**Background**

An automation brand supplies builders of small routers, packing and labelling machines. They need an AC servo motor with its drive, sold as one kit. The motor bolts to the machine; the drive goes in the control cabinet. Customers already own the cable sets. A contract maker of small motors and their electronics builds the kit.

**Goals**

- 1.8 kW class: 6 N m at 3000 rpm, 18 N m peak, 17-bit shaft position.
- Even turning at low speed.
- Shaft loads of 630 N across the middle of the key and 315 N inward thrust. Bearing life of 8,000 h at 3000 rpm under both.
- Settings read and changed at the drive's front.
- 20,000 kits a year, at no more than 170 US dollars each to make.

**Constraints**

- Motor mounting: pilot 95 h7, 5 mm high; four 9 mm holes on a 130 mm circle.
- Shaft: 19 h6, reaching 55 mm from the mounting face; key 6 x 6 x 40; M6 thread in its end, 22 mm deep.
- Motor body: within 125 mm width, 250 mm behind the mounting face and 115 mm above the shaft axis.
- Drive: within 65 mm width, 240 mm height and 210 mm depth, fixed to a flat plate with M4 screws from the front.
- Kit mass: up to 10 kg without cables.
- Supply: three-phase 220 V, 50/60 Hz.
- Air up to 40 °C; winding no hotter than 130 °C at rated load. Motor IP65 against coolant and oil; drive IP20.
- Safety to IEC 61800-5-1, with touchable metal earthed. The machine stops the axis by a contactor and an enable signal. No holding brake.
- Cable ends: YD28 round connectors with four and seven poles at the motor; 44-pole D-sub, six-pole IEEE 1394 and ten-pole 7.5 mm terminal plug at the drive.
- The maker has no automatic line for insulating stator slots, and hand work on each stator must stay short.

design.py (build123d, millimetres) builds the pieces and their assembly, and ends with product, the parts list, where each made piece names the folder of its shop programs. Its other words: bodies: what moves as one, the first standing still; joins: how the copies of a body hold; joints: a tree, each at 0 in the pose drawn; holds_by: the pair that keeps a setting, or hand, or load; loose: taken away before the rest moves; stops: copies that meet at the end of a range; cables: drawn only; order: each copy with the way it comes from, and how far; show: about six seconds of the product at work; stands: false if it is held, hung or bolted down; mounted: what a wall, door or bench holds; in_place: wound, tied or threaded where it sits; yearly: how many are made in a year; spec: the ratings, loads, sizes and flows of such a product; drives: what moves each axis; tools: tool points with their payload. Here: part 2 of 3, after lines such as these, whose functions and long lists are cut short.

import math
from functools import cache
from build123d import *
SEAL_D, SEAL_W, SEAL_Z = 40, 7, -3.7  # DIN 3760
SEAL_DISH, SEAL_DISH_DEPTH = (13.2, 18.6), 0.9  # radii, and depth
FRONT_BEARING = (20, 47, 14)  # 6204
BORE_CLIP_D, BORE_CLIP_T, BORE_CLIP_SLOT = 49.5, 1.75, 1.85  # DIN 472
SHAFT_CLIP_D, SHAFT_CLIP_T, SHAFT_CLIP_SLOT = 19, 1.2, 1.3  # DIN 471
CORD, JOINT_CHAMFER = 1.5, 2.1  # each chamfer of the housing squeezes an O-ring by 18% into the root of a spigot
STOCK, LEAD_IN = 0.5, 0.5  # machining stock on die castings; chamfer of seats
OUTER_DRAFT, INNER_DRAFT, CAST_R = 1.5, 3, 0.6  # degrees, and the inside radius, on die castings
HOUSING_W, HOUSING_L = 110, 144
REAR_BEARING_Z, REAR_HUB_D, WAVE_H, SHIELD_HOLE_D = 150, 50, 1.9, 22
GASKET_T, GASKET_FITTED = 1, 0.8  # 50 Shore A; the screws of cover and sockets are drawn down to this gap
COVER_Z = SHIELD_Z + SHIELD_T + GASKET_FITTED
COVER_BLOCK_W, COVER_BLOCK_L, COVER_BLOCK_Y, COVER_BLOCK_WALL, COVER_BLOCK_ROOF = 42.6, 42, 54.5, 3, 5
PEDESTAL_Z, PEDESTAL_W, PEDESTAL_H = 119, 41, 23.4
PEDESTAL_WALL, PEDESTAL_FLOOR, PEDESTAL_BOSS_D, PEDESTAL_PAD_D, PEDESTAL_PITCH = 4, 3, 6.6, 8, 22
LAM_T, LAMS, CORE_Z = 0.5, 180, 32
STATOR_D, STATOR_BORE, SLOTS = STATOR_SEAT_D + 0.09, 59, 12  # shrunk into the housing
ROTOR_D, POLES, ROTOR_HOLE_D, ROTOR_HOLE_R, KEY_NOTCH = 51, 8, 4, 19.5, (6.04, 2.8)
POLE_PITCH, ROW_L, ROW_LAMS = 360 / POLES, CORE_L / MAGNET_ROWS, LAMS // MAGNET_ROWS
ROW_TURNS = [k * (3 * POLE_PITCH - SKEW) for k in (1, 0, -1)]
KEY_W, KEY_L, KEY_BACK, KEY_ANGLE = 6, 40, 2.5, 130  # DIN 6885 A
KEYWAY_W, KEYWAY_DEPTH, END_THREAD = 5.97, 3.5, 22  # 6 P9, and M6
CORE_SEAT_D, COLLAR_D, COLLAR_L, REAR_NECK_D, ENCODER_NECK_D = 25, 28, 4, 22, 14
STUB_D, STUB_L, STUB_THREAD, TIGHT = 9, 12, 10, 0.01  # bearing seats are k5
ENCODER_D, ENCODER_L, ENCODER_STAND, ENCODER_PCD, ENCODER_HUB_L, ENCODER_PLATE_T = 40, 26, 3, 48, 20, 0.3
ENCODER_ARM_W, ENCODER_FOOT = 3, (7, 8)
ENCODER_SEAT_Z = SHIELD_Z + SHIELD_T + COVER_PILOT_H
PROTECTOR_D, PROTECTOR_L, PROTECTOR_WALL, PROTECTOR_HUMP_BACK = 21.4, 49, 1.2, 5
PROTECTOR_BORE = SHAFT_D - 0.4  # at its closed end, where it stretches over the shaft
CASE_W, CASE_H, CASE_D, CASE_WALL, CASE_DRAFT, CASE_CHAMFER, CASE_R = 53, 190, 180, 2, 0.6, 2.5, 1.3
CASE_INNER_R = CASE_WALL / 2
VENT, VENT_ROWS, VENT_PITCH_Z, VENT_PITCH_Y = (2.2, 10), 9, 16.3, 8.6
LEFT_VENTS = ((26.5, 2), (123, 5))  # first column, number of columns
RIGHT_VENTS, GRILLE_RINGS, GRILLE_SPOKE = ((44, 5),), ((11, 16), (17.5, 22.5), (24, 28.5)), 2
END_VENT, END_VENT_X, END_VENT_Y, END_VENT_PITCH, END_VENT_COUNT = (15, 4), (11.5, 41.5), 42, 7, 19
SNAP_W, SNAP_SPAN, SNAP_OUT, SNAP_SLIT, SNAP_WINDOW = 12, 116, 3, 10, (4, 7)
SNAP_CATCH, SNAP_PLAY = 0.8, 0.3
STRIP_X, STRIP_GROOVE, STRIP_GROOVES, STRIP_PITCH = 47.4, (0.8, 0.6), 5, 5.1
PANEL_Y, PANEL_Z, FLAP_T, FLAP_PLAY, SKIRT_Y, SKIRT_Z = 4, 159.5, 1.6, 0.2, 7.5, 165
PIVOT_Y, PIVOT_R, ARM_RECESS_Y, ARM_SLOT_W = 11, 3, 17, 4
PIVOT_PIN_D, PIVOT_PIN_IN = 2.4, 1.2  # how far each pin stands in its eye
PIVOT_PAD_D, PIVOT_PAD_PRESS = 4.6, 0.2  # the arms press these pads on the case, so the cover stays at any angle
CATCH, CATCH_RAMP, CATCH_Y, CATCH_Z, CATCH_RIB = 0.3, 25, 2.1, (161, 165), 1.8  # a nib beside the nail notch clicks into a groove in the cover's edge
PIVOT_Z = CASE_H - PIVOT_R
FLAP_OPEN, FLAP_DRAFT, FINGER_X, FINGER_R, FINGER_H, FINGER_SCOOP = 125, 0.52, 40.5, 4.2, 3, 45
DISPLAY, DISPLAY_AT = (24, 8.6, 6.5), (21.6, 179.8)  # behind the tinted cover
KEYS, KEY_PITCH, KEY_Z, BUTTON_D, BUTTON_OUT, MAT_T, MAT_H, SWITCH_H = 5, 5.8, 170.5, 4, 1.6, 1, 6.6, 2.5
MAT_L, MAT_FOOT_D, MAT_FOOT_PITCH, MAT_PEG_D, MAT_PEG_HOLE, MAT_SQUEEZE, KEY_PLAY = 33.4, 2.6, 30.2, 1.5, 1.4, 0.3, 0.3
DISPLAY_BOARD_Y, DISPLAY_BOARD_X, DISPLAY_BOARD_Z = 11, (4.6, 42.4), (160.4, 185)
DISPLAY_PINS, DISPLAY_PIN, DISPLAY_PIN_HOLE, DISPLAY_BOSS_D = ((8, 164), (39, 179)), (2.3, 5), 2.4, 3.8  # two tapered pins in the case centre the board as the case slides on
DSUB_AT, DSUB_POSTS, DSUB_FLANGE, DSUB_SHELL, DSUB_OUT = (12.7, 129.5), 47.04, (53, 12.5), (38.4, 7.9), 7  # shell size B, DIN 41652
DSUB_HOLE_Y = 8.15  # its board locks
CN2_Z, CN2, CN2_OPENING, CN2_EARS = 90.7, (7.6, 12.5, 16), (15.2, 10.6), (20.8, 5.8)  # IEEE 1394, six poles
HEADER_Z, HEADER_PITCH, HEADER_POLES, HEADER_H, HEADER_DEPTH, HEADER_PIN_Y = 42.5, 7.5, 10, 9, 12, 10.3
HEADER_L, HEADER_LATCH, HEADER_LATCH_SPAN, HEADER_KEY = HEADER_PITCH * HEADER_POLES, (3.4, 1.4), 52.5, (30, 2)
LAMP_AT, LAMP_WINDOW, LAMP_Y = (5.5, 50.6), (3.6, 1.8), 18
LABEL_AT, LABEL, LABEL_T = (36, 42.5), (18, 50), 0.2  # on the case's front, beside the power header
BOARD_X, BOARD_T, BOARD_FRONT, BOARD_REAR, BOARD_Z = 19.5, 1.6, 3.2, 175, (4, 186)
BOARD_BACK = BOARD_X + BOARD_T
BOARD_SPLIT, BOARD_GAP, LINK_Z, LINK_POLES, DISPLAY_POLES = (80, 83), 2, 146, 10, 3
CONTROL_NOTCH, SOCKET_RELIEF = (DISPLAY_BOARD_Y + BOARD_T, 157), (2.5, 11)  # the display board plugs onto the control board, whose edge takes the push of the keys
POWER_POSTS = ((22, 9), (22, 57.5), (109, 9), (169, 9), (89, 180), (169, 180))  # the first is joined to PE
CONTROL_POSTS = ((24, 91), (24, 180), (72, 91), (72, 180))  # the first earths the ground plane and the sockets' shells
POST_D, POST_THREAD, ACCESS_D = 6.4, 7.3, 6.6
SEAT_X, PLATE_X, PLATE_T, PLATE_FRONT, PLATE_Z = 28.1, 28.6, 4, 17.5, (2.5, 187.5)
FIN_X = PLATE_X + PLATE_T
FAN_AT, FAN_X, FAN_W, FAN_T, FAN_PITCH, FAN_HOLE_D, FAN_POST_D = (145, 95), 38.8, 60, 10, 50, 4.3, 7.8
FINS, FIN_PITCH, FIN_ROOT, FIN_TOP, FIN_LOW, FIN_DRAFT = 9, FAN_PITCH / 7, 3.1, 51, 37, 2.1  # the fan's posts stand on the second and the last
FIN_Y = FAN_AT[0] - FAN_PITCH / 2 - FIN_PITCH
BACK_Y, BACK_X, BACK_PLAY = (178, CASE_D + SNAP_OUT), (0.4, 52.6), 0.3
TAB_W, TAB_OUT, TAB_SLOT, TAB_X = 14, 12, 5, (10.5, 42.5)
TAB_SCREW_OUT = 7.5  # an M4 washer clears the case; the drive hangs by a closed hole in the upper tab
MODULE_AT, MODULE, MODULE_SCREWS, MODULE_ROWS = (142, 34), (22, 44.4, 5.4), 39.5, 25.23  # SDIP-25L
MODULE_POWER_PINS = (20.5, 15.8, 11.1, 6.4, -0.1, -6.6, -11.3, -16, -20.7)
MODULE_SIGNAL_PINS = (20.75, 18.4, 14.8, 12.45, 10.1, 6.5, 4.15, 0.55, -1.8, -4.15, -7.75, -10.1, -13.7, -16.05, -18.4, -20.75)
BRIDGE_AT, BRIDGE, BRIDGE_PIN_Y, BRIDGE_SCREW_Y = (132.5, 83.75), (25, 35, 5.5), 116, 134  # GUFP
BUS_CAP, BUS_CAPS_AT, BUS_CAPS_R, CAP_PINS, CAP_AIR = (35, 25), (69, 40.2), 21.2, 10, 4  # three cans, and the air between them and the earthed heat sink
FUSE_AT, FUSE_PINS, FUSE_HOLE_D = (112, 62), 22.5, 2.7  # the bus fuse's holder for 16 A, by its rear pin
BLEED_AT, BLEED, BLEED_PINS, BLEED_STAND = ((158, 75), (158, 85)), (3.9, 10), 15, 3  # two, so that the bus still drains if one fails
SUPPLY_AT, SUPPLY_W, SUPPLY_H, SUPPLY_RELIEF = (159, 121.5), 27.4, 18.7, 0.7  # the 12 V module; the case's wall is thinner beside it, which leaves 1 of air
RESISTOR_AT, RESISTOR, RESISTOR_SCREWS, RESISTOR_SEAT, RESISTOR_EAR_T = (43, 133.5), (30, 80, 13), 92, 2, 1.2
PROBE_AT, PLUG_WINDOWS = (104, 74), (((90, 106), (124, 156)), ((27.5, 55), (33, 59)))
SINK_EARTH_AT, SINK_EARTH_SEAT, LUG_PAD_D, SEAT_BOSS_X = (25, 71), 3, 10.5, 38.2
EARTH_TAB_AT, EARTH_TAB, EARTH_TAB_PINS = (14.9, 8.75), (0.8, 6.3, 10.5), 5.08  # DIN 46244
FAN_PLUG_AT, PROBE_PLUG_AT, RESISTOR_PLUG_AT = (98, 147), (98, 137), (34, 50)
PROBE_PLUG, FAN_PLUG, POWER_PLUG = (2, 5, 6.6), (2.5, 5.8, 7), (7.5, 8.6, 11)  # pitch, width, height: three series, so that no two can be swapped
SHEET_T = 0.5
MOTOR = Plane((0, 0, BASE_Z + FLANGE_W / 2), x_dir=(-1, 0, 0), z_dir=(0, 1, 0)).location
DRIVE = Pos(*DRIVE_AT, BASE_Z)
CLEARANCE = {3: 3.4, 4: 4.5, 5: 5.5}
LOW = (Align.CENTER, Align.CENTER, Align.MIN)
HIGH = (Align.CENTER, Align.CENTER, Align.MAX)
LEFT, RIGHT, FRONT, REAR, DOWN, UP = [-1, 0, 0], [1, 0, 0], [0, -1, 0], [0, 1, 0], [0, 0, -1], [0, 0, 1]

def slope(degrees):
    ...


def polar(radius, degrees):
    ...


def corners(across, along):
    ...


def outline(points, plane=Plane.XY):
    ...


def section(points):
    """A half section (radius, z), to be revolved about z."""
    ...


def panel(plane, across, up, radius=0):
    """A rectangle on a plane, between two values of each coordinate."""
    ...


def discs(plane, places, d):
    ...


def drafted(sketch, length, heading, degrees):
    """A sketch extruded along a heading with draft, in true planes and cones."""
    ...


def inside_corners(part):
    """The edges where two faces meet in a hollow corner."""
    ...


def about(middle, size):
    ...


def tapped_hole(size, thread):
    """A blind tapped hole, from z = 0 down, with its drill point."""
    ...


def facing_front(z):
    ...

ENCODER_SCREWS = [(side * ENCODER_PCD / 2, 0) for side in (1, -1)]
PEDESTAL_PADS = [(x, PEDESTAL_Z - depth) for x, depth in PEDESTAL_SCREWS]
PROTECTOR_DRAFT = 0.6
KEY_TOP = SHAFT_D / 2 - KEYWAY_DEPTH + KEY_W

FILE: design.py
def protector_room(length):
    """What the shaft and its key take, from the closed end."""
    grow = length * slope(PROTECTOR_DRAFT)
    with BuildPart() as room:
        with Locations((0, 0, PROTECTOR_WALL)):
            Cone(PROTECTOR_BORE / 2, PROTECTOR_BORE / 2 + grow, length, align=LOW)
        fillet(room.edges().group_by(Axis.Z)[0], 0.4)
        with BuildPart() as key_room:
            extrude(panel(facing_front(PROTECTOR_WALL + length), (0, KEY_TOP + 0.2 + grow), about(0, KEY_W + 0.3 + 2 * grow), 0.4 + grow), length, taper=PROTECTOR_DRAFT)
            fillet(key_room.edges().group_by(Axis.Z)[0], 0.3)
    return room.part


def make_shaft_protector():
    hump, grow = PROTECTOR_L - PROTECTOR_HUMP_BACK, slope(PROTECTOR_DRAFT)
    with BuildPart() as protector:
        Cone(PROTECTOR_D / 2, PROTECTOR_D / 2 + PROTECTOR_L * grow, PROTECTOR_L, align=LOW)
        extrude(panel(facing_front(hump), (0, KEY_TOP + 0.2 + PROTECTOR_WALL + hump * grow), about(0, KEY_W + 0.3 + 2 * (PROTECTOR_WALL + hump * grow)), 2), hump, taper=PROTECTOR_DRAFT)
        fillet(protector.edges().group_by(Axis.Z)[0], 0.8)
        fillet(inside_corners(protector.part).filter_by(Plane.XY), 0.3)
        add(protector_room(PROTECTOR_L), mode=Mode.SUBTRACT)
        Cone(3.8, 3.2, 0.3, align=LOW, mode=Mode.SUBTRACT)
    return protector.part


def make_bearing_ring(size, outer):
    bore, outside, width = size
    parting = bore + 0.32 * (outside - bore)
    with BuildPart() as ring:
        with BuildSketch():
            Circle(outside / 2 if outer else parting / 2)
            Circle(parting / 2 + 0.3 if outer else bore / 2, mode=Mode.SUBTRACT)
        extrude(amount=width)
        chamfer(ring.edges().filter_by(GeomType.CIRCLE).group_by(SortBy.RADIUS)[-1 if outer else 0], 0.3)
    return ring.part


def make_shaft_seal():
    r, room, w = FRONT_BEARING[0] / 2, (SEAL_D - FRONT_BEARING[0]) / 2, SEAL_W
    case = [(0.95, 0), (1, 0.1), (1, 0.9), (0.95, 1), (0.8, 1), (0.78, 0.95), (0.78, 0.28)]
    lips = [(0.3, 0.28), (0.25, 0.42), (0.3, 0.56), (0.4, 0.62), (0.4, 0.74), (0.3, 0.95), (0.23, 0.95), (0, 0.72), (0.2, 0.28), (0, 0.1), (0, 0.04), (0.2, 0.08), (0.28, 0)]
    with BuildPart() as seal:
        revolve(section([*[(r + a * room, b * w) for a, b in case], *[(r + a * w, b * w) for a, b in lips]]), Axis.Z)
        with BuildSketch(Plane.XZ):  # its face is a smooth dish between the rim and a ring round the dust lip
            with BuildLine():
                dish = SagittaArc(*[(radius, 0) for radius in SEAL_DISH], SEAL_DISH_DEPTH)
                Line(dish @ 1, dish @ 0)
            make_face()
        revolve(axis=Axis.Z, mode=Mode.SUBTRACT)
    return seal.part


def make_bore_circlip():
    outer, width, lug, gap = BORE_CLIP_D / 2, 4.4, 6.4, 7.3
    with BuildPart() as clip:
        with BuildSketch():
            Circle(outer)
            with Locations((0, -0.2 * width)):
                Circle(outer - 0.8 * width, mode=Mode.SUBTRACT)
            with Locations((0, -outer + lug / 2 + 1.2)):
                RectangleRounded(gap + 10, lug - 1, 1)
                Rectangle(gap, 3 * lug, mode=Mode.SUBTRACT)
                with GridLocations(gap + 5, 0, 2, 1):
                    Circle(1.25, mode=Mode.SUBTRACT)
            Circle(outer, mode=Mode.INTERSECT)
        extrude(amount=BORE_CLIP_T)
    return clip.part


def make_shaft_circlip():
    inner, width, lug, gap = SHAFT_CLIP_D / 2, 2.6, 4, 3.6
    with BuildPart() as clip:
        with BuildSketch():
            with Locations((0, 0.2 * width)):
                Circle(inner + 0.8 * width)
            with Locations((0, -inner - lug / 2 + 1.2)):
                RectangleRounded(gap + 2 * lug, lug + 1, 1)
                Rectangle(gap, 3 * lug, mode=Mode.SUBTRACT)
                with GridLocations(gap + lug, 0, 2, 1):
                    Circle(1, mode=Mode.SUBTRACT)
            Circle(inner, mode=Mode.SUBTRACT)
        extrude(amount=SHAFT_CLIP_T)
    return clip.part


def make_o_ring(bore):
    with BuildPart() as ring:
        Torus((bore + CORD) / 2, CORD / 2)
    return ring.part


def make_wave_washer():
    thick = 0.5
    wave = (WAVE_H - thick) / 2
    edge = lambda radius: Edge.make_spline([(*polar(radius, a), wave + wave * math.cos(math.radians(3 * a))) for a in range(0, 360, 10)], periodic=True)
    with BuildPart() as washer:
        extrude(Face.make_surface_from_curves(edge(33.2 / 2), edge(39.6 / 2)), amount=thick, dir=(0, 0, 1))
    return washer.part


ENCODER_PLUG_Z = COVER_Z + COVER_BLOCK_L / 2


def make_encoder_body():
    """It rides on its hub, clear of the shield. A ring of spring strip keeps it from turning: the four free arcs between its tabs and its cranked feet give along the shaft, by 2 N a mm."""
    with BuildPart() as body:
        with BuildSketch(Plane.XY.offset(ENCODER_STAND)):
            Circle((ENCODER_PCD + ENCODER_ARM_W) / 2)
            Circle((ENCODER_PCD - ENCODER_ARM_W) / 2, mode=Mode.SUBTRACT)
            Rectangle(ENCODER_FOOT[0], ENCODER_PCD)
        extrude(amount=-ENCODER_PLATE_T)
        with Locations(*ENCODER_SCREWS):
            Box(*ENCODER_FOOT, ENCODER_STAND, align=LOW)
            with Locations((0, 0, ENCODER_PLATE_T)):
                Box(ENCODER_FOOT[0], ENCODER_FOOT[1] - 2 * ENCODER_PLATE_T, ENCODER_STAND, align=LOW, mode=Mode.SUBTRACT)
            Hole(CLEARANCE[3] / 2)
        with Locations((0, 0, ENCODER_STAND)):
            Cylinder(ENCODER_D / 2, ENCODER_L, align=LOW)
        chamfer(body.edges().group_by(Axis.Z)[-1], 1)
        with Locations((0, ENCODER_D / 2, ENCODER_PLUG_Z - ENCODER_SEAT_Z)):
            Box(13, 10, 5)  # keyed plug in its socket
        Cylinder(ENCODER_NECK_D / 2 + 1.05, ENCODER_STAND + ENCODER_HUB_L + 0.2, align=LOW, mode=Mode.SUBTRACT)
        Hole(4.5)
    return body.part


def make_encoder_hub():
    with BuildPart() as hub:
        Cylinder(ENCODER_NECK_D / 2 + 1, ENCODER_HUB_L, align=LOW)
        Cylinder((STUB_D + TIGHT) / 2, STUB_L + 0.5, align=LOW, mode=Mode.SUBTRACT)
        Hole(CLEARANCE[4] / 2)
    return hub.part


# ================================================================ drive: case
def flare(y):
    """How far the case's sides, top and bottom stand out at this depth, by their draft."""
    return y * slope(CASE_DRAFT)


def across(y):
    """The plane at this depth, with the drive's x and z; it faces the front."""
    return Plane.XZ.offset(-y)


def along(x):
    """The plane at this distance from the left side, with the drive's y and z; it faces right."""
    return Plane.YZ.offset(x)


SNAP_ZS = about(CASE_H / 2, SNAP_SPAN)
SNAP_EDGE = CASE_D + 0.8  # the rear edge of the tabs' windows
KEY_XS = [DISPLAY_AT[0] + (k - (KEYS - 1) / 2) * KEY_PITCH for k in range(KEYS)]
FLAP_RIGHT = STRIP_X - FLAP_PLAY
ARM_SLOT_X = about(FLAP_RIGHT, ARM_SLOT_W)
RECESS_X = FLAP_T + FLAP_PLAY
ARM_FLOOR = PIVOT_Z - PIVOT_R - FLAP_PLAY
NIB_X = FLAP_RIGHT - CATCH - (PIVOT_Z - CATCH_Z[0]) * slope(FLAP_DRAFT)
HEADER_X = BOARD_X - HEADER_H / 2
CN2_X = BOARD_X - CN2[1] / 2


def case_block(inset, front, rear):
    out = flare(rear) - inset
    with BuildPart() as block:
        add(drafted(panel(across(rear), (-out, CASE_W + out), (-out, CASE_H + out)), rear - front, FRONT, CASE_DRAFT))
        fillet(block.edges().filter_by(lambda e: e.bounding_box().size.Y > 1), CASE_INNER_R if inset else CASE_R)
    return block.part


@cache
def case_room():
    """The inside of the case: it steps in behind the display panel and round the cover's arms."""
    far, top, step = 10, CASE_H + 10, PANEL_Z - CASE_WALL
    with BuildPart() as room:
        add(case_block(CASE_WALL, CASE_WALL, CASE_D + far))
        fillet(room.edges().group_by(Axis.Y)[0], CASE_INNER_R)
        for xs, zs, depth in (((-far, STRIP_X + CASE_WALL), (step, top), PANEL_Y), ((-far, RECESS_X + CASE_WALL), (step + 0.3, top), SKIRT_Y),
                              ((-far, RECESS_X + CASE_WALL + 0.2), (ARM_FLOOR - CASE_WALL, top), ARM_RECESS_Y), ((ARM_SLOT_X[0] - CASE_WALL, CASE_W + far), (ARM_FLOOR - CASE_WALL, top), ARM_RECESS_Y)):
            add(drafted(panel(across(0), xs, zs), depth + CASE_WALL, REAR, CASE_DRAFT), mode=Mode.SUBTRACT)
        extrude(outline([(0, 0), (CASE_CHAMFER + 2.6, 0), (0, CASE_CHAMFER + 2.6)], Plane.XY.offset(-far)), step + far + 1, dir=(0, 0, 1), mode=Mode.SUBTRACT)
        relief = panel(across(CASE_D + far), (CASE_WALL - flare(CASE_D + far) - SUPPLY_RELIEF, far), about(SUPPLY_AT[1], SUPPLY_W + 4))
        add(drafted(relief, CASE_D + far - SUPPLY_AT[0] + SUPPLY_W / 2 + 2, FRONT, CASE_DRAFT))
        for x in (PLATE_X - 1, FIN_X + 1):  # guides for the heat sink's front corners
            for z in (1, CASE_H - 1):
                add(drafted(panel(across(0), about(x, 1.7), about(z, 7)), PLATE_FRONT + 10, REAR, CASE_DRAFT), mode=Mode.SUBTRACT)
        add(drafted(discs(across(PANEL_Y + 1), DISPLAY_PINS, DISPLAY_BOSS_D + 0.2), DISPLAY_BOARD_Y - PANEL_Y - 1, REAR, 1), mode=Mode.SUBTRACT)
        add(drafted(discs(across(DISPLAY_BOARD_Y), DISPLAY_PINS, DISPLAY_PIN[0]), DISPLAY_PIN[1], REAR, 6), mode=Mode.SUBTRACT)
    return room.part


def ramp(tip, foot, way):
    """One flank of the catch, in x and y: from its tip to its foot, toward the rear (way 1) or the front."""
    return [(tip, CATCH_Y), (foot, CATCH_Y + way * (foot - tip) / slope(CATCH_RAMP))]


def catch_window():
    """The finger of the core that reaches through the panel and forms the nib's back."""
    wall, behind = STRIP_X + 0.1, PANEL_Y + CASE_WALL + 1
    with BuildPart() as window:
        extrude(outline([(NIB_X - 1, CATCH_Y), *ramp(NIB_X, wall, 1), (wall + 0.1, behind), (NIB_X - 1.3, behind)], Plane.XY.offset(CATCH_Z[0])), CATCH_Z[1] - CATCH_Z[0], dir=UP)
    return window.part


def side_vents(groups):
    with BuildSketch() as vents:
        for first, count in groups:
            with Locations((first + (count - 1) * VENT_PITCH_Y / 2, CASE_H / 2)):
                with GridLocations(VENT_PITCH_Y, VENT_PITCH_Z, count, VENT_ROWS):
                    RectangleRounded(*VENT, 0.6)
    return vents.sketch


def fan_grille():
    with BuildSketch() as grille:
        with Locations(FAN_AT):
            for inner, outer in GRILLE_RINGS[::-1]:
                Circle(outer)
                Circle(inner, mode=Mode.SUBTRACT)
            for turn in (30, 90, 150):
                Rectangle(FAN_W, GRILLE_SPOKE, rotation=turn, mode=Mode.SUBTRACT)
    return grille.sketch


def front_openings():
    with BuildSketch() as openings:
        with Locations(DSUB_AT):
            RectangleRounded(11.6, 42, 3)
            with GridLocations(0, DSUB_POSTS, 1, 2):
                Circle(3.2)
        with Locations((CN2_X + 1, CN2_Z)):
            Rectangle(*CN2_OPENING)
        with Locations((HEADER_X, HEADER_Z)):
            Rectangle(HEADER_H + 1.2, HEADER_L + 1.2)
            with Locations((-HEADER_H / 2, 0)):
                Rectangle(2 * HEADER_KEY[1] + 1.2, HEADER_KEY[0] + 1.2)
            with Locations(*[(HEADER_H / 2, z) for z in about(0, HEADER_LATCH_SPAN)]):
                Rectangle(2 * HEADER_LATCH[1] + 1.2, HEADER_LATCH[0] + 1.2)
        with Locations(LAMP_AT):
            SlotOverall(*LAMP_WINDOW, rotation=90)
    return openings.sketch


@cache
def make_drive_case():
    far, rear = 10, CASE_D + SNAP_OUT
    with BuildPart() as case:
        add(case_block(0, 0, rear))
        chamfer(case.edges().group_by(Axis.Y)[0], 0.9)
        extrude(outline([(-1, -1), (CASE_CHAMFER + 1, -1), (-1, CASE_CHAMFER + 1)], Plane.XY.offset(-far)), CASE_H + 2 * far, dir=(0, 0, 1), mode=Mode.SUBTRACT)
        add(case_room(), mode=Mode.SUBTRACT)
        with BuildSketch(along(-far)):  # the rim, with four snap tabs
            add(panel(Plane.XY, (CASE_D, rear + 1), (-far, CASE_H + far)))
            for z in SNAP_ZS:
                add(panel(Plane.XY, (CASE_D, rear + 1), about(z, SNAP_W)), mode=Mode.SUBTRACT)
                add(panel(Plane.XY, (SNAP_EDGE - SNAP_WINDOW[0], SNAP_EDGE), about(z, SNAP_WINDOW[1])))
                for slit in about(z, SNAP_W + 1.2):
                    add(panel(Plane.XY, (CASE_D - SNAP_SLIT, rear), about(slit, 1.2)))
        extrude(amount=CASE_W + 2 * far, mode=Mode.SUBTRACT)
        with BuildSketch(along(CASE_WALL + 0.5)):
            add(side_vents(LEFT_VENTS))
        extrude(amount=-far, mode=Mode.SUBTRACT)
        with BuildSketch(along(CASE_W - CASE_WALL - 0.5)):
            add(side_vents(RIGHT_VENTS))
            add(fan_grille())
        extrude(amount=far, mode=Mode.SUBTRACT)
        with BuildSketch(Plane.XY.offset(-far)):
            with Locations(*[(x, END_VENT_Y + k * END_VENT_PITCH) for x in END_VENT_X for k in range(END_VENT_COUNT)]):
                RectangleRounded(*END_VENT, 0.6)
        extrude(amount=CASE_H + 2 * far, mode=Mode.SUBTRACT)
        with BuildSketch(across(0)):
            add(front_openings())
        extrude(amount=-CASE_WALL - 1, mode=Mode.SUBTRACT)
        extrude(panel(across(0), about(CN2_X + 1, CN2_EARS[0]), about(CN2_Z, CN2_EARS[1])), -0.8, mode=Mode.SUBTRACT)
        with BuildSketch(across(0)):  # the strip along the right edge
            add(panel(Plane.XY, (STRIP_X, STRIP_X + STRIP_GROOVE[0]), (-far, CASE_H + far)))
            for k in range(STRIP_GROOVES):
                add(panel(Plane.XY, (STRIP_X + 1.6, CASE_W + 1), about(PANEL_Z + 0.6 + k * STRIP_PITCH, STRIP_GROOVE[0])))
        extrude(amount=-STRIP_GROOVE[1], mode=Mode.SUBTRACT)
        # the recess that the display cover lies in
        add(drafted(panel(across(-1), (-far, STRIP_X + 0.1), (PANEL_Z - 0.1, CASE_H + far)), PANEL_Y + 1, REAR, 1), mode=Mode.SUBTRACT)
        extrude(outline([(PANEL_Y - 1, PIVOT_Z - 0.4), (PANEL_Y + 4, PIVOT_Z + 4.6), (PANEL_Y - 1, PIVOT_Z + 4.6)], along(-far)), far + FLAP_RIGHT, dir=(1, 0, 0), mode=Mode.SUBTRACT)
        add(drafted(panel(across(-1), ARM_SLOT_X, (ARM_FLOOR - 0.2, CASE_H + far)), ARM_RECESS_Y + 1, REAR, CASE_DRAFT), mode=Mode.SUBTRACT)
        extrude(outline([(0, PANEL_Z), (SKIRT_Y - SKIRT_Z + PANEL_Z, PANEL_Z), (SKIRT_Y, SKIRT_Z), (SKIRT_Y, ARM_FLOOR), (PIVOT_Y + 1.9, ARM_FLOOR), (ARM_RECESS_Y + 0.5, CASE_H + 1), (0, CASE_H + 1)], along(RECESS_X)), far, dir=(-1, 0, 0), mode=Mode.SUBTRACT)
        extrude(outline([*ramp(NIB_X, STRIP_X + 0.1, -1), ramp(NIB_X, STRIP_X + 0.1, 1)[1]], Plane.XY.offset(CATCH_Z[0])), CATCH_Z[1] - CATCH_Z[0], dir=UP)
        add(catch_window(), mode=Mode.SUBTRACT)
        for x, depth in ((0, RECESS_X + CASE_WALL + 1), (CASE_W + 1, ARM_SLOT_X[0] - CASE_WALL - CASE_W - 2)):  # the right eye's core pin comes through the side
            with BuildSketch(along(x)):
                with Locations((PIVOT_Y, PIVOT_Z)):
                    Circle(PIVOT_PIN_D / 2 + 0.1)
            extrude(amount=depth, mode=Mode.SUBTRACT)
        with BuildSketch(across(PANEL_Y)):
            with Locations(DISPLAY_AT):
                Rectangle(DISPLAY[0] + 0.6, DISPLAY[1] + 0.6)
            with Locations(*[(x, KEY_Z) for x in KEY_XS]):
                Circle(BUTTON_D / 2 + 0.2)
        extrude(amount=-CASE_WALL, mode=Mode.SUBTRACT)
    return case.part


def make_display_cover():
    inside = CASE_CHAMFER + FLAP_T * slope(22.5)
    wall = [(FLAP_RIGHT, 0), (CASE_CHAMFER, 0), (0, CASE_CHAMFER), (0, SKIRT_Y - 0.05), (FLAP_T, SKIRT_Y - 0.05), (FLAP_T, inside), (inside, FLAP_T)]
    rib, rib_y = FLAP_RIGHT - CATCH_RIB, PANEL_Y - FLAP_PLAY
    wall += [(rib, FLAP_T), (rib, rib_y), (FLAP_RIGHT, rib_y), ramp(FLAP_RIGHT - CATCH, FLAP_RIGHT, 1)[1], *ramp(FLAP_RIGHT - CATCH, FLAP_RIGHT, -1)]
    bottom, parting = PANEL_Z + FLAP_PLAY, Plane.XY.offset(PIVOT_Z)
    with BuildPart() as cover:
        add(drafted(outline(wall, parting), PIVOT_Z - bottom, DOWN, FLAP_DRAFT))
        extrude(outline(wall, parting), PIVOT_R, dir=(0, 0, 1))
        extrude(outline([*wall[:3], (0, rib_y), (FLAP_RIGHT, rib_y)], Plane.XY.offset(CASE_H)), FLAP_T, dir=(0, 0, -1))
        for x, way, start, cheek in ((0, 1, CASE_CHAMFER, RECESS_X), (FLAP_RIGHT, -1, 0.5, ARM_SLOT_X[0] + flare(PIVOT_Y + 1))):
            with BuildSketch(along(x)):
                add(panel(Plane.XY, (start, PIVOT_Y), (PIVOT_Z - PIVOT_R, CASE_H)))
                with Locations((PIVOT_Y, PIVOT_Z)):
                    Circle(PIVOT_R)
            extrude(amount=way * FLAP_T)
            for d, depth in ((PIVOT_PAD_D, PIVOT_PAD_PRESS), (PIVOT_PIN_D, PIVOT_PIN_IN)):
                extrude(discs(along(x), [(PIVOT_Y, PIVOT_Z)], d), cheek - x + way * depth)
        extrude(outline([(SKIRT_Y - SKIRT_Z + PANEL_Z - 1.3, PANEL_Z - 1), (SKIRT_Y + 1, PANEL_Z - 1), (SKIRT_Y + 1, SKIRT_Z + 1.3)], along(-1)), inside + 1, dir=(1, 0, 0), mode=Mode.SUBTRACT)
        extrude(outline([(-1, CASE_H - 1.9), (1.9, CASE_H + 1), (-1, CASE_H + 1)], along(-1)), CASE_W, dir=(1, 0, 0), mode=Mode.SUBTRACT)
        add(drafted(discs(across(0), [(FINGER_X, bottom + FINGER_H - FINGER_R)], 2 * FINGER_R), FLAP_T, REAR, FINGER_SCOOP), mode=Mode.SUBTRACT)
    return cover.part


def make_warning_label():
    with BuildPart() as label:
        with BuildSketch():
            RectangleRounded(*LABEL, 1.5)
        extrude(amount=LABEL_T)
    return label.part


MAT_ROOM = DISPLAY_BOARD_Y - PANEL_Y - CASE_WALL
MAT_PEGS = [(x, KEY_Z) for x in about(DISPLAY_AT[0], MAT_FOOT_PITCH)]


def make_keymat():
    """Its face lies on z = 0, behind the panel. Two feet, pegged into the board, press it there, so that no plunger rests on its switch."""
    with BuildPart() as mat:
        with BuildSketch():
            RectangleRounded(MAT_L, MAT_H, 1)
        extrude(amount=-MAT_T)
        with GridLocations(KEY_PITCH, 0, KEYS, 1):
            Cone(BUTTON_D / 2, BUTTON_D / 2 - 0.1, CASE_WALL + BUTTON_OUT, align=LOW)
            Cone(1.1, 1.3, MAT_ROOM - SWITCH_H - KEY_PLAY, align=HIGH)
        with GridLocations(MAT_FOOT_PITCH, 0, 2, 1):
            Cone(MAT_FOOT_D / 2 - 0.1, MAT_FOOT_D / 2, MAT_ROOM + MAT_SQUEEZE, align=HIGH)
            Cylinder(MAT_PEG_D / 2, MAT_ROOM + BOARD_T, align=HIGH)
        fillet(mat.edges().group_by(Axis.Z)[-1], 0.6)
    return mat.part


# ================================================================ drive: heat sink and boards
POSTS = POWER_POSTS + CONTROL_POSTS
MODULE_HOLES = [(MODULE_AT[0], z) for z in about(MODULE_AT[1], MODULE_SCREWS)]
BRIDGE_HOLE = (BRIDGE_SCREW_Y, BRIDGE_AT[1])
FUSE_HOLE = (FUSE_AT[0] - FUSE_PINS / 2, FUSE_AT[1])
FAN_HOLES = [(FAN_AT[0] + y, FAN_AT[1] + z) for y, z in corners(FAN_PITCH, FAN_PITCH)]
RESISTOR_HOLES = [(RESISTOR_AT[0], z) for z in about(RESISTOR_AT[1], RESISTOR_SCREWS)]
BUS_CAPS = [tuple(a + b for a, b in zip(BUS_CAPS_AT, polar(BUS_CAPS_R, 90 + 120 * k))) for k in range(3)]
SEATS = [(about(at[0], size[0] + 1), about(at[1], size[1] + 1)) for at, size in ((MODULE_AT, MODULE), (BRIDGE_AT, BRIDGE))]
SINK_Z, FAN_PILOT_D, SEAT_THREAD, BACK_STOCK = (-TAB_OUT, CASE_H + TAB_OUT), 2.8, 7.4, 0.8
BACK_Z = (CASE_WALL - flare(BACK_Y[0]) + BACK_PLAY, CASE_H - CASE_WALL + flare(BACK_Y[0]) - BACK_PLAY)
BARB_TIP, BARB_Y = CASE_WALL - flare(CASE_D) - SNAP_CATCH, SNAP_EDGE - SNAP_PLAY


def plate_windows(plane, grow=0):
    """For the bus capacitors, and for the plugs on the power board's back."""
    reach = BUS_CAP[0] / 2 + CAP_AIR + grow
    with BuildSketch(plane) as cans:
        with Locations(BUS_CAPS_AT):
            RegularPolygon(BUS_CAPS_R + 2 * reach, 3, rotation=90)
        fillet(cans.vertices(), reach)
    return [cans.sketch, *[panel(plane, *[(a - grow, b + grow) for a, b in window], 4) for window in PLUG_WINDOWS]]


@cache
def heat_sink_casting():
    """It parts on the plate's left face; the tabs are cast as full-width strips."""
    parting, fins = along(PLATE_X), along(FIN_X)
    with BuildPart() as casting:
        add(drafted(panel(parting, (PLATE_FRONT, BACK_Y[0] + 2), PLATE_Z, 1.5), PLATE_T, RIGHT, INNER_DRAFT))
        for window in plate_windows(fins, 0.4):
            add(drafted(window, PLATE_T, LEFT, 5), mode=Mode.SUBTRACT)
        with BuildPart():
            for k in range(FINS):
                add(drafted(panel(fins, about(FIN_Y + k * FIN_PITCH, FIN_ROOT), (PLATE_Z[0] + 2, PLATE_Z[1] - 2), 1.2), FIN_TOP - FIN_X, RIGHT, FIN_DRAFT))
            add(drafted(panel(along(FIN_TOP), (FIN_Y - 10, CASE_D), about(FAN_AT[1], FAN_W + 6)), FIN_TOP - FIN_LOW, LEFT, 8), mode=Mode.SUBTRACT)
        for places, d, top in ((FAN_HOLES, FAN_POST_D, FAN_X), ([*MODULE_HOLES, BRIDGE_HOLE], POST_D + 0.6, SEAT_BOSS_X)):
            add(drafted(discs(fins, places, d), top - FIN_X, RIGHT, INNER_DRAFT))
        for at, height in ((PROBE_AT, RESISTOR_SEAT), (SINK_EARTH_AT, SINK_EARTH_SEAT)):
            add(drafted(discs(fins, [at], LUG_PAD_D), height, RIGHT, 10))
        add(drafted(panel(fins, about(RESISTOR_AT[0], RESISTOR[0] + 1), about(RESISTOR_AT[1], RESISTOR_SCREWS + 11), 2), RESISTOR_SEAT, RIGHT, 10))
        add(drafted(discs(parting, POSTS, POST_D + 0.8), PLATE_X - BOARD_BACK + STOCK, LEFT, INNER_DRAFT))
        for ys, zs in SEATS:
            add(drafted(panel(parting, ys, zs, 1), PLATE_X - SEAT_X + STOCK, LEFT, 10))
        with BuildSketch(parting, mode=Mode.PRIVATE) as back:
            add(panel(Plane.XY, (BACK_Y[0] - 0.3, BACK_Y[1] + BACK_STOCK), BACK_Z))
            add(panel(Plane.XY, (CASE_D, BACK_Y[1] + BACK_STOCK), (SINK_Z[0] - BACK_STOCK, SINK_Z[1] + BACK_STOCK)))
        for x, heading in zip(BACK_X, (LEFT, RIGHT)):
            add(drafted(back.sketch, abs(x - PLATE_X), heading, 1.1))
        corners_on_plate = inside_corners(casting.part).filter_by(Plane.YZ)
        fillet([edge for x in (PLATE_X, FIN_X) for edge in corners_on_plate.filter_by_position(Axis.X, x - 0.01, x + 0.01)], CAST_R)
        for z in SNAP_ZS:
            for tip, root in ((BARB_TIP, BACK_X[0] + 0.1), (CASE_W - BARB_TIP, BACK_X[1] - 0.1)):
                extrude(outline([(root, BACK_Y[0] + 0.3), (tip, BARB_Y - 0.5), (tip, BARB_Y), (root, BARB_Y + 0.05)], Plane.XY.offset(z)), SNAP_WINDOW[1] / 2 - 0.4, both=True)
    return casting.part


TAB_R, TAB_ROOT_R = 2.5, 2.2
TAB_HOLE = (TAB_X[1], CASE_H + TAB_SCREW_OUT)


def tab_edge(x, root, tip):
    """The corners of a mounting tab's outline, from left to right, each with its radius. The lower tab is slotted."""
    left, right = about(x, TAB_W)
    sides, end = about(x, TAB_SLOT), TAB_SLOT / 2 - TAB_SCREW_OUT
    slot = [(sides[0], tip, 1.5), (sides[0], end, TAB_ROOT_R), (sides[1], end, TAB_ROOT_R), (sides[1], tip, 1.5)] if tip < root else []
    return [(left, root, TAB_ROOT_R), (left, tip, TAB_R), *slot, (right, tip, TAB_R), (right, root, TAB_ROOT_R)]


TAB_EDGES = [tab_edge(x, root, tip) for x, root, tip in zip(TAB_X, (BACK_Z[0] - 0.2, BACK_Z[1] + 0.2), SINK_Z)]


def tab_waste(edge):
    """What the mill takes from a cast strip."""
    root, beyond = edge[0][1], 2 * edge[1][1] - edge[0][1]
    with BuildSketch() as waste:
        add(outline([(-10, root), *[(x, z) for x, z, _ in edge], (CASE_W + 10, root), (CASE_W + 10, beyond), (-10, beyond)]))
        for x, z, radius in edge:
            fillet(waste.vertices().sort_by_distance((x, z, 0))[0], radius)
    return waste.sketch


def make_heat_sink():
    with BuildPart() as sink:
        add(heat_sink_casting())
        split(bisect_by=across(BACK_Y[1]))
        with BuildSketch(across(BACK_Y[1])):
            for edge in TAB_EDGES:
                add(tab_waste(edge))
            with Locations(TAB_HOLE):
                Circle(TAB_SLOT / 2)
        extrude(amount=SNAP_OUT + 0.5, mode=Mode.SUBTRACT)
        with BuildSketch(along(BOARD_BACK)):
            with Locations(*POSTS):
                Circle(POST_D)
        for ys, zs in SEATS:
            with BuildSketch(along(SEAT_X)):
                add(panel(Plane.XY, ys, zs))
        extrude(amount=-1, mode=Mode.SUBTRACT)
        for x, places, thread in ((BOARD_BACK, POSTS, POST_THREAD), (SEAT_X, [*MODULE_HOLES, BRIDGE_HOLE], SEAT_THREAD)):
            with Locations(*[Location((x, y, z), (0, -90, 0)) for y, z in places]):
                add(tapped_hole(3, thread), mode=Mode.SUBTRACT)
        with BuildSketch(along(SEAT_X)):
            with Locations(*RESISTOR_HOLES, PROBE_AT):
                Circle(3 / 2)
            with Locations(SINK_EARTH_AT):
                Circle(4 / 2)
            with Locations(*FAN_HOLES):
                Circle(FAN_PILOT_D / 2)
        extrude(amount=FAN_X - SEAT_X, mode=Mode.SUBTRACT)
    return sink.part

# Boards and sheet lie in a frame of their own: x is the drive's y, y is minus the drive's z.
def flipped(points):
    return [(y, -z) for y, z in points]


POWER_OUTLINE = [(BOARD_FRONT, BOARD_Z[0]), (BOARD_REAR, BOARD_Z[0]), (BOARD_REAR, BOARD_Z[1]), (BOARD_SPLIT[0] + BOARD_GAP / 2, BOARD_Z[1]),
                 (BOARD_SPLIT[0] + BOARD_GAP / 2, BOARD_SPLIT[1] - BOARD_GAP / 2), (BOARD_FRONT, BOARD_SPLIT[1] - BOARD_GAP / 2)]
RELIEF_OUTLINE = [(CONTROL_NOTCH[0] + i * SOCKET_RELIEF[0], KEY_Z + j * SOCKET_RELIEF[1] / 2) for i, j in ((0, 1), (1, 1), (1, -1), (0, -1))]  # clears the display socket's solder
CONTROL_OUTLINE = [(BOARD_FRONT, BOARD_SPLIT[1] + BOARD_GAP / 2), (BOARD_SPLIT[0] - BOARD_GAP / 2, BOARD_SPLIT[1] + BOARD_GAP / 2), (BOARD_SPLIT[0] - BOARD_GAP / 2, BOARD_Z[1]),
                   (CONTROL_NOTCH[0], BOARD_Z[1]), *RELIEF_OUTLINE, CONTROL_NOTCH, (BOARD_FRONT, CONTROL_NOTCH[1])]
DISPLAY_OUTLINE = [(DISPLAY_BOARD_X[i], -DISPLAY_BOARD_Z[j]) for i, j in ((0, 0), (1, 0), (1, 1), (0, 1))]
BOARD_R = 1


def make_board(points, holes):
    with BuildPart() as board:
        with BuildSketch() as shape:
            add(outline(flipped(points)))
            fillet(shape.vertices(), BOARD_R)
            for d, places in holes:
                with Locations(*flipped(places)):
                    Circle(d / 2, mode=Mode.SUBTRACT)
        extrude(amount=BOARD_T, dir=(0, 0, 1))
    return board.part


HEADER_PINS = [(HEADER_PIN_Y, HEADER_Z + (k - (HEADER_POLES - 1) / 2) * HEADER_PITCH) for k in range(HEADER_POLES)]
BRIDGE_PINS = [(BRIDGE_PIN_Y, BRIDGE_AT[1] + k * HEADER_PITCH) for k in range(-2, 3)]
EARTH_PINS = [(EARTH_TAB_AT[0], z) for z in about(EARTH_TAB_AT[1], EARTH_TAB_PINS)]
LEAD_TAIL = BOARD_T + 1


def make_power_board():
    """With the holes of its heavy leads."""
    leads = [(1.4, [*HEADER_PINS, *BRIDGE_PINS, *EARTH_PINS, *[(RESISTOR_PLUG_AT[0], z) for z in about(RESISTOR_PLUG_AT[1], POWER_PLUG[0])]]),
             (1.5, [(MODULE_AT[0] - MODULE_ROWS / 2, MODULE_AT[1] + z) for z in MODULE_POWER_PINS]), (2, [(pin, z) for y, z in BUS_CAPS for pin in about(y, CAP_PINS)])]
    return make_board(POWER_OUTLINE, [(3.2, POWER_POSTS), (ACCESS_D, [*MODULE_HOLES, BRIDGE_HOLE]), (FUSE_HOLE_D, [FUSE_HOLE]), *leads])


def make_control_board():
    return make_board(CONTROL_OUTLINE, [(3.2, CONTROL_POSTS), (3.2, [(DSUB_HOLE_Y, z) for z in about(DSUB_AT[1], DSUB_POSTS)])])


def make_display_board():
    return make_board(DISPLAY_OUTLINE, [(DISPLAY_PIN_HOLE, flipped(DISPLAY_PINS)), (MAT_PEG_HOLE, flipped(MAT_PEGS))])


def make_insulating_sheet():
    low, step, high, front, rear = POWER_POSTS[0][1] + 5, CONTROL_POSTS[0][1] - 4.5, PLUG_WINDOWS[0][1][0] - 1, PLATE_FRONT - 2, BOARD_REAR
    with BuildPart() as sheet:
        with BuildSketch() as shape:
            add(outline(flipped([(front, low), (rear, low), (rear, high), (BOARD_SPLIT[0], high), (BOARD_SPLIT[0], step), (front, step)])))
            for ys, zs in SEATS:
                add(panel(Plane.XY, (ys[0] - 0.5, ys[1] + 0.5), (-zs[0] + 0.5, -zs[1] - 0.5)), mode=Mode.SUBTRACT)
            fillet(shape.vertices(), 1)
            add(plate_windows(facing_front(0), -SHEET_T), mode=Mode.SUBTRACT)
            with Locations(*flipped([POWER_POSTS[1]])):
                Circle(POST_D / 2 + 1, mode=Mode.SUBTRACT)
        extrude(amount=SHEET_T, dir=(0, 0, 1))
    return sheet.part


# ================================================================ drive: bought parts
# The front connectors point along +z, with x along the drive's height and y away from their board.
def d_shape(length, height, radius):
    lean = height * slope(10)
    with BuildSketch() as shape:
        add(outline([(-length / 2, -height / 2), (length / 2, -height / 2), (length / 2 - lean, height / 2), (-length / 2 + lean, height / 2)]))
        fillet(shape.vertices(), radius)
    return shape.sketch


def make_dsub_shell():
    with BuildPart() as shell:
        with BuildSketch():
            RectangleRounded(*DSUB_FLANGE, 1)
        extrude(amount=-1)
        with BuildSketch():
            RectangleRounded(41.2, 10.8, 3)
        extrude(amount=2.8)
        fillet(shell.edges().group_by(Axis.Z)[-1], 0.8)
        extrude(d_shape(DSUB_SHELL[0] + 0.8, DSUB_SHELL[1], 2.4), DSUB_OUT + 0.6, dir=(0, 0, 1))
        with BuildSketch():
            with GridLocations(DSUB_POSTS, 0, 2, 1):
                RegularPolygon(2.5, 6, major_radius=False, rotation=30)
                Circle(2.85 / 2, mode=Mode.SUBTRACT)  # 4-40 UNC
        extrude(amount=DSUB_OUT + 0.4)
        extrude(d_shape(DSUB_SHELL[0] - 0.2, DSUB_SHELL[1] - 1, 1.9), DSUB_OUT + 1, both=True, mode=Mode.SUBTRACT)
    return shell.part


def make_dsub_insert():
    with BuildPart() as insert:
        extrude(panel(Plane.XY.offset(-1), about(0, DSUB_FLANGE[0]), (DSUB_AT[0] - BOARD_X, DSUB_FLANGE[1] / 2)), -8)
        extrude(d_shape(DSUB_SHELL[0] - 0.2, DSUB_SHELL[1] - 1, 1.9).moved(Pos(0, 0, -1)), DSUB_OUT + 1.5, dir=(0, 0, 1))
        with BuildSketch(Plane.XY.offset(DSUB_OUT + 0.5)):
            for row, count, shift in ((-1, 15, 0.57), (0, 15, -0.57), (1, 14, 0)):
                with Locations((shift, row * 1.98)):
                    with GridLocations(2.29, 0, count, 1):
                        Circle(0.6)
        extrude(amount=-4, mode=Mode.SUBTRACT)
    return insert.part


def cn2_outline(inset):
    x, y = CN2[0] / 2 - inset, CN2[1] / 2 - inset
    return outline([(-x, -y), (x, -y), (x, y - 2.4), (x - 2, y), (-x + 2, y), (-x, y - 2.4)])


def make_cn2_shell():
    with BuildPart() as shell:
        extrude(cn2_outline(0), CN2[2], dir=(0, 0, -1))
        with Locations(*[(x, -1, 0) for x in about(0, CN2[0] + 0.4)]):
            Box(1, 7.5, 0.5, align=HIGH)  # flared lips
        with Locations((0, -CN2[1] / 2 - 0.2, 0)):
            Box(CN2[0] - 2.4, 1, 0.5, align=HIGH)
        extrude(cn2_outline(0.7), CN2[2], dir=(0, 0, -1), mode=Mode.SUBTRACT)
    return shell.part


def make_cn2_insert():
    with BuildPart() as insert:
        extrude(cn2_outline(0.7).moved(Pos(0, 0, -9)), CN2[2] - 9, dir=(0, 0, -1))
        with Locations((0, 0, -9)):
            Box(1.7, 7, 7.5, align=LOW)
    return insert.part


def make_header_body():
    with BuildPart() as body:
        Box(HEADER_L, HEADER_H, HEADER_DEPTH, align=HIGH)
        with Locations((0, HEADER_H / 2)):
            Box(HEADER_KEY[0], 2 * HEADER_KEY[1], HEADER_DEPTH, align=HIGH)
        with Locations(*[(x, -HEADER_H / 2) for x in about(0, HEADER_LATCH_SPAN)]):
            Box(HEADER_LATCH[0], 2 * HEADER_LATCH[1], BOARD_FRONT - 0.6, align=HIGH)
            Box(HEADER_LATCH[0] - 1.4, 2 * HEADER_LATCH[1] - 1.2, 2, align=HIGH, mode=Mode.SUBTRACT)
        with GridLocations(HEADER_PITCH, 0, HEADER_POLES, 1):
            Box(HEADER_PITCH - 1.2, HEADER_H - 1.6, 8.5, align=HIGH, mode=Mode.SUBTRACT)
        Box(HEADER_L - 1.2, HEADER_H - 1.6, 1.5, align=HIGH, mode=Mode.SUBTRACT)
        with Locations((0, HEADER_H / 2 - 1)):
            Box(HEADER_KEY[0] - 1.4, 2 * HEADER_KEY[1] + 0.4, 1.5, align=HIGH, mode=Mode.SUBTRACT)
    return body.part


def make_header_pin():
    with BuildPart() as pin:
        Box(1, 1, 6, align=LOW)
        chamfer(pin.edges().group_by(Axis.Z)[-1], 0.25)
    return pin.part


# The other parts of the boards stand on z = 0.
def make_charge_lamp():
    height = BOARD_X - LAMP_AT[0]
    with BuildPart() as lamp:
        Box(4.6, 4.6, height + 2.3, align=LOW)
        with Locations(Location((-2.3, 0, height), (0, -90, 0))):
            Cylinder(1.5, 3.6, align=LOW)
        fillet(lamp.edges().group_by(Axis.X)[0], 1.3)
    return lamp.part


def make_power_module():
    """Its metal face is uppermost, against the heat sink."""
    top = SEAT_X - BOARD_BACK
    with BuildPart() as module:
        with Locations((0, 0, top)):
            Box(*MODULE, align=HIGH)
        with BuildSketch():
            with GridLocations(0, MODULE_SCREWS + 4, 1, 2):
                SlotOverall(4 + CLEARANCE[3], CLEARANCE[3], rotation=90)
        extrude(amount=top, mode=Mode.SUBTRACT)
        for side, pins, width in ((-1, MODULE_POWER_PINS, 2), (1, MODULE_SIGNAL_PINS, 1.4)):
            with Locations(*[(side * MODULE_ROWS / 2, y) for y in pins]):
                Box(0.5, width, top - 2, align=LOW)
                with Locations((-side * 0.9, 0, top - 2)):
                    Box(2.3, width, 0.5, align=HIGH)
                if side < 0:
                    Box(0.5, 1, LEAD_TAIL, align=HIGH)
    return module.part


def make_bridge():
    top, pins = SEAT_X - BOARD_BACK, BRIDGE_PIN_Y - BRIDGE_AT[0]
    with BuildPart() as bridge:
        with Locations((0, 0, top)):
            Box(*BRIDGE, align=HIGH)
        with Locations((BRIDGE_SCREW_Y - BRIDGE_AT[0], 0)):
            Hole(CLEARANCE[3] / 2)
        with Locations((pins, 0)):
            with GridLocations(0, HEADER_PITCH, 1, 5):
                Box(0.6, 2, top - 3, align=LOW)
                Box(0.6, 1, LEAD_TAIL, align=HIGH)
                with Locations((2.2, 0, top - 3)):
                    Box(5, 2, 0.6, align=HIGH)
    return bridge.part


def make_bus_capacitor():
    with BuildPart() as capacitor:
        Cylinder(BUS_CAP[0] / 2, BUS_CAP[1], align=LOW)
        fillet(capacitor.edges().group_by(Axis.Z)[-1], 1)
        with Locations((0, 0, BUS_CAP[1])):
            Cylinder(BUS_CAP[0] / 2 - 4, 0.3, align=HIGH, mode=Mode.SUBTRACT)
        with GridLocations(CAP_PINS, 0, 2, 1):
            Box(0.8, 1.5, LEAD_TAIL + 1, align=HIGH)
    return capacitor.part


def make_bleed_resistor():
    """Its leads hold it off the board, as it runs warm."""
    d, length = BLEED
    level = BLEED_STAND + d / 2
    with BuildPart() as resistor:
        with Locations(Location((0, 0, level), (0, 90, 0))):
            Cylinder(d / 2, length)
        with Locations((0, 0, level)):
            Box(BLEED_PINS, 0.7, 0.7)
        with GridLocations(BLEED_PINS, 0, 2, 1):
            Box(0.8, 0.8, level + 0.4, align=LOW)
    return resistor.part


def plug_outline(poles, size, play):
    pitch, width, _ = size
    with BuildSketch() as shape:
        Rectangle(width - 1.8 + play, (poles - 1) * pitch + 3.2 + play)
        with Locations((width / 2 - 0.5, 0)):
            Rectangle(1 + play, 1.2 + play)  # key
    return shape.sketch


def make_board_socket(poles, size):
    pitch, width, height = size
    with BuildPart() as socket:
        Box(width, (poles - 1) * pitch + 5, height, align=LOW)
        with BuildSketch(Plane.XY.offset(2)):
            add(plug_outline(poles, size, 0.06))
        extrude(amount=height, mode=Mode.SUBTRACT)
    return socket.part


PLUG_PROUD = 2.5


def make_lead_plug(poles, size):
    with BuildPart() as plug:
        with BuildSketch(Plane.XY.offset(2)):
            add(plug_outline(poles, size, 0))
        extrude(amount=size[2] - 2 + PLUG_PROUD)
    return plug.part


def make_earth_tab():
    with BuildPart() as tab:
        Box(*EARTH_TAB, align=LOW)
        chamfer(tab.edges().filter_by(Axis.X).group_by(Axis.Z)[-1], 1)
        with GridLocations(0, EARTH_TAB_PINS, 1, 2):
            Box(EARTH_TAB[0], 1, LEAD_TAIL, align=HIGH)
    return tab.part


EARTH_PLUG, EARTH_PLUG_Z, EARTH_PLUG_REACH = (3.8, 7.8, 12), 3, 9
EARTH_WIRE_Z = EARTH_PLUG_Z + EARTH_PLUG[2] - EARTH_PLUG[0] / 2 - 0.2


def make_earth_plug():
    """A flag receptacle in its sleeve; the wire leaves along +y."""
    with BuildPart() as plug:
        with Locations((0, 0, EARTH_PLUG_Z)):
            Box(*EARTH_PLUG, align=LOW)
        with Locations(Location((0, 0, EARTH_WIRE_Z), (-90, 0, 0))):
            Cylinder(EARTH_PLUG[0] / 2 - 0.1, EARTH_PLUG_REACH, align=LOW)
        Box(*EARTH_TAB, align=LOW, mode=Mode.SUBTRACT)
    return plug.part


LINK_PITCH, LINK_H, LINK_PINS, LINK_SOCKET_L = 2.54, 5.1, 5, 8.5


def make_link_socket(poles):
    """Its mouth is at x = 0 and faces -x."""
    with BuildPart() as socket:
        Box(LINK_SOCKET_L, poles * LINK_PITCH + 0.5, LINK_H, align=(Align.MIN, Align.CENTER, Align.MIN))
        with BuildSketch(Plane.YZ):
            with Locations((0, LINK_H / 2)):
                with GridLocations(LINK_PITCH, LINK_PITCH, poles, 2):
                    Rectangle(0.7, 0.7)
        extrude(amount=LINK_PINS + 1, mode=Mode.SUBTRACT)
    return socket.part


def make_link_header(poles):
    with BuildPart() as header:
        Box(6, poles * LINK_PITCH, LINK_H, align=(Align.MAX, Align.CENTER, Align.MIN))
        with BuildSketch(Plane.YZ):
            with Locations((0, LINK_H / 2)):
                with GridLocations(LINK_PITCH, LINK_PITCH, poles, 2):
                    Rectangle(0.64, 0.64)
        extrude(amount=LINK_PINS)
    return header.part


def make_display():
    digit, stroke = (2.2, 2.2), 0.45
    with BuildPart() as display:
        Box(*DISPLAY, align=LOW)
        with BuildSketch(Plane.XY.offset(DISPLAY[2])):
            with GridLocations(DISPLAY[0] / 5.5, 0, 5, 1):
                with GridLocations(0, digit[1] + stroke, 1, 3):
                    Rectangle(digit[0] - 0.3, stroke)
                with GridLocations(digit[0] + stroke, digit[1] + stroke, 2, 2):
                    Rectangle(stroke, digit[1] - 0.2)
                with Locations((digit[0] - 0.1, -digit[1] - stroke)):
                    Circle(0.6 * stroke)
        extrude(amount=-0.2, mode=Mode.SUBTRACT)
    return display.part


def make_key_switch():
    with BuildPart() as switch:
        Box(3.2, 4.2, SWITCH_H - 0.9, align=LOW)
        Cylinder(0.9, SWITCH_H, align=LOW)
    return switch.part


FAN_BORE, FAN_HUB, FAN_ARM = 57.2, 25, 2


def make_fan_frame():
    """The air leaves at z = 0."""
    with BuildPart() as frame:
        with BuildSketch():
            RectangleRounded(FAN_W, FAN_W, 4.2)
            Circle(FAN_BORE / 2, mode=Mode.SUBTRACT)
        extrude(amount=FAN_T)
        with BuildSketch():
            Circle(FAN_HUB / 2)
            with PolarLocations((FAN_HUB + FAN_BORE) / 4, 3, 180):
                Rectangle((FAN_BORE - FAN_HUB) / 2 + 2, 3.8)
        extrude(amount=FAN_ARM)
        Cylinder(1.5, FAN_T - 2, align=LOW)  # spindle
        with GridLocations(FAN_PITCH, FAN_PITCH, 2, 2):
            Hole(FAN_HOLE_D / 2)
    return frame.part


def make_fan_rotor():
    low, high = FAN_ARM + 0.4, FAN_T - 0.5
    tip, blades = FAN_BORE / 2 - 0.7, 7
    with BuildPart() as blade:
        for r, lean in ((FAN_HUB / 2 - 1.5, 48), (tip + 2, 28)):
            c, s = polar(1, lean)
            half = (high - low - 0.8) / s / 2 * 0.94
            with BuildSketch(Plane((r, 0, (low + high) / 2), (0, c, s), (1, 0, 0))):
                with BuildLine():
                    ThreePointArc((-half, 0), (0, half * 0.14 + 0.8), (half, 0))
                    ThreePointArc((half, 0), (0, half * 0.14), (-half, 0))
                make_face()
        loft()
        with Locations((0, 0, low)):
            Cylinder(tip, high - low, align=LOW, mode=Mode.INTERSECT)
    with BuildPart() as rotor:
        with Locations((0, 0, low)):
            Cylinder(FAN_HUB / 2, high - low, align=LOW)
        fillet(rotor.edges().group_by(Axis.Z)[-1], 1)
        with PolarLocations(0, blades):
            add(blade.part)
        Cylinder(1.53, FAN_T - 1.9, align=LOW, mode=Mode.SUBTRACT)
    return rotor.part


def make_braking_resistor():
    with BuildPart() as resistor:
        Box(*RESISTOR, align=LOW)
        chamfer(resistor.edges().filter_by(Axis.Y).group_by(Axis.Z)[-1], 2)
        Box(RESISTOR[0] - 10, RESISTOR_SCREWS + 9, RESISTOR_EAR_T, align=LOW)
        with Locations((0, 0, RESISTOR[2])):
            with GridLocations(4, 0, 6, 1):
                Box(1.6, RESISTOR[1], 1, align=HIGH, mode=Mode.SUBTRACT)
        with GridLocations(0, RESISTOR_SCREWS, 1, 2):
            Hole(CLEARANCE[3] / 2)
    return resistor.part


PROBE_T, PROBE_L = 1, 15


def make_thermistor():
    with BuildPart() as probe:
        with BuildSketch():
            Circle(3.3)
            Rectangle(3.6, 7, align=(Align.CENTER, Align.MIN))
            Circle(1.6, mode=Mode.SUBTRACT)
        extrude(amount=PROBE_T)
        with Locations(Location((0, 5, 2), (-90, 0, 0))):
            Cylinder(2, PROBE_L - 5, align=LOW)
    return probe.part


# ================================================================ screws
def shank(d, length, point):
    return [(0, -length), (d / 2 - point[0], -length), (d / 2, -length + point[1]), (d / 2, 0)]


def make_cap_screw(d, length):
    head, key = {4: (7, 3), 5: (8.5, 4)}[d]
    with BuildPart() as screw:
        revolve(section([*shank(d, length, (0.12 * d, 0.12 * d)), (head / 2, 0), (head / 2, 0.9 * d), (head / 2 - 0.08 * d, d), (0, d)]), Axis.Z)
        with BuildSketch(Plane.XY.offset(d)):
            RegularPolygon(key / 2, 6, major_radius=False)
        extrude(amount=-0.55 * d, mode=Mode.SUBTRACT)
    return screw.part


WASHER_T = {3: 0.6, 4: 0.8}  # a captive lock washer, pressed flat


def make_pan_screw(d, length, washer=False):
    """The sizes that are no whole number cut their own thread."""
    head, high = {3: (5.6, 2.4), 3.5: (6.6, 2.9), 4: (8, 3.1)}[d]
    point = (0.12 * d, 0.12 * d) if d == int(d) else (0.4 * d, 0.8 * d)
    seat = WASHER_T[d] if washer else 0
    stack = [(d, 0), (d, 0.7 * seat), (0.8 * d, 0.7 * seat), (0.8 * d, seat)] * washer
    with BuildPart() as screw:
        revolve(section([*shank(d, length - seat, point), *stack, (head / 2, seat), (head / 2, seat + 0.45 * high), (0.43 * head, seat + 0.78 * high), (0.29 * head, seat + high), (0, seat + high)]), Axis.Z)
        with BuildSketch(Plane.XY.offset(seat + high)):
            Rectangle(0.52 * head, 0.13 * head)
            Rectangle(0.13 * head, 0.52 * head)
        extrude(amount=-0.6 * high, mode=Mode.SUBTRACT)
    return screw.part


# ================================================================ places
def in_motor(depth, x=0, y=0, turn=0):
    return MOTOR * Location((x, y, depth), (0, 0, turn))


def to_front(depth, x=0, y=0):
    """In the motor, with +z toward the shaft's end."""
    return MOTOR * Location((x, y, depth), (180, 0, 0))


def on_rotor(depth, turn=0):
    return in_motor(depth, turn=KEY_ANGLE + turn)


def in_keyway(d, middle, _):
    return on_rotor(middle) * Location((d / 2 - KEYWAY_DEPTH, 0, 0), (0, 90, 0))


def on_motor(height, depth, x=0):
    """On top of the motor, with +z up and +y toward the shaft's end."""
    return MOTOR * Location((x, height, depth), (-90, 0, 0))


def facing_left(x, y, z):
    return DRIVE * Plane((x, y, z), x_dir=(0, 1, 0), z_dir=(-1, 0, 0)).location


def facing_right(x, y, z):
    return DRIVE * Plane((x, y, z), x_dir=(0, 1, 0), z_dir=(1, 0, 0)).location


def facing_out(x, y, z):
    return DRIVE * Plane((x, y, z), x_dir=(1, 0, 0), z_dir=(0, -1, 0)).location


def upright(x, y, z):
    return facing_out(x, y, z) * Rot(0, 0, 90)


SQUEEZE = (GASKET_T - GASKET_FITTED) / 2
PEDESTAL_Y = HOUSING_W / 2 + GASKET_FITTED
POWER_SOCKET = on_motor(PEDESTAL_Y + PEDESTAL_H + GASKET_FITTED, PEDESTAL_Z)
ENCODER_SOCKET = on_motor(COVER_BLOCK_Y + GASKET_FITTED, ENCODER_PLUG_Z)
SOCKETS = (POWER_SOCKET, ENCODER_SOCKET)
PEDESTAL = on_motor(PEDESTAL_Y, PEDESTAL_Z)
MOTOR_EARTH = PEDESTAL * Location((*PEDESTAL_PADS[-1], PEDESTAL_FLOOR), (0, 0, 195))
SINK_EARTH = facing_right(FIN_X + SINK_EARTH_SEAT, *SINK_EARTH_AT) * Rot(0, 0, -90)
BOARD_EARTH = facing_right(BOARD_BACK, *EARTH_TAB_AT)
JOINT_RING_Z = 0.4 * CORD
TEETH = [360 * k / SLOTS for k in range(SLOTS)]
MAGNET_PLACES = [on_rotor(CORE_Z + (row + 0.5) * ROW_L, turn + k * POLE_PITCH) for row, turn in enumerate(ROW_TURNS) for k in range(POLES)]
HEADER = upright(HEADER_X, 0.3, HEADER_Z)
DSUB = upright(DSUB_AT[0], BOARD_FRONT - 1, DSUB_AT[1])
LINK = facing_left(BOARD_X, BOARD_SPLIT[0] + BOARD_GAP / 2, LINK_Z)
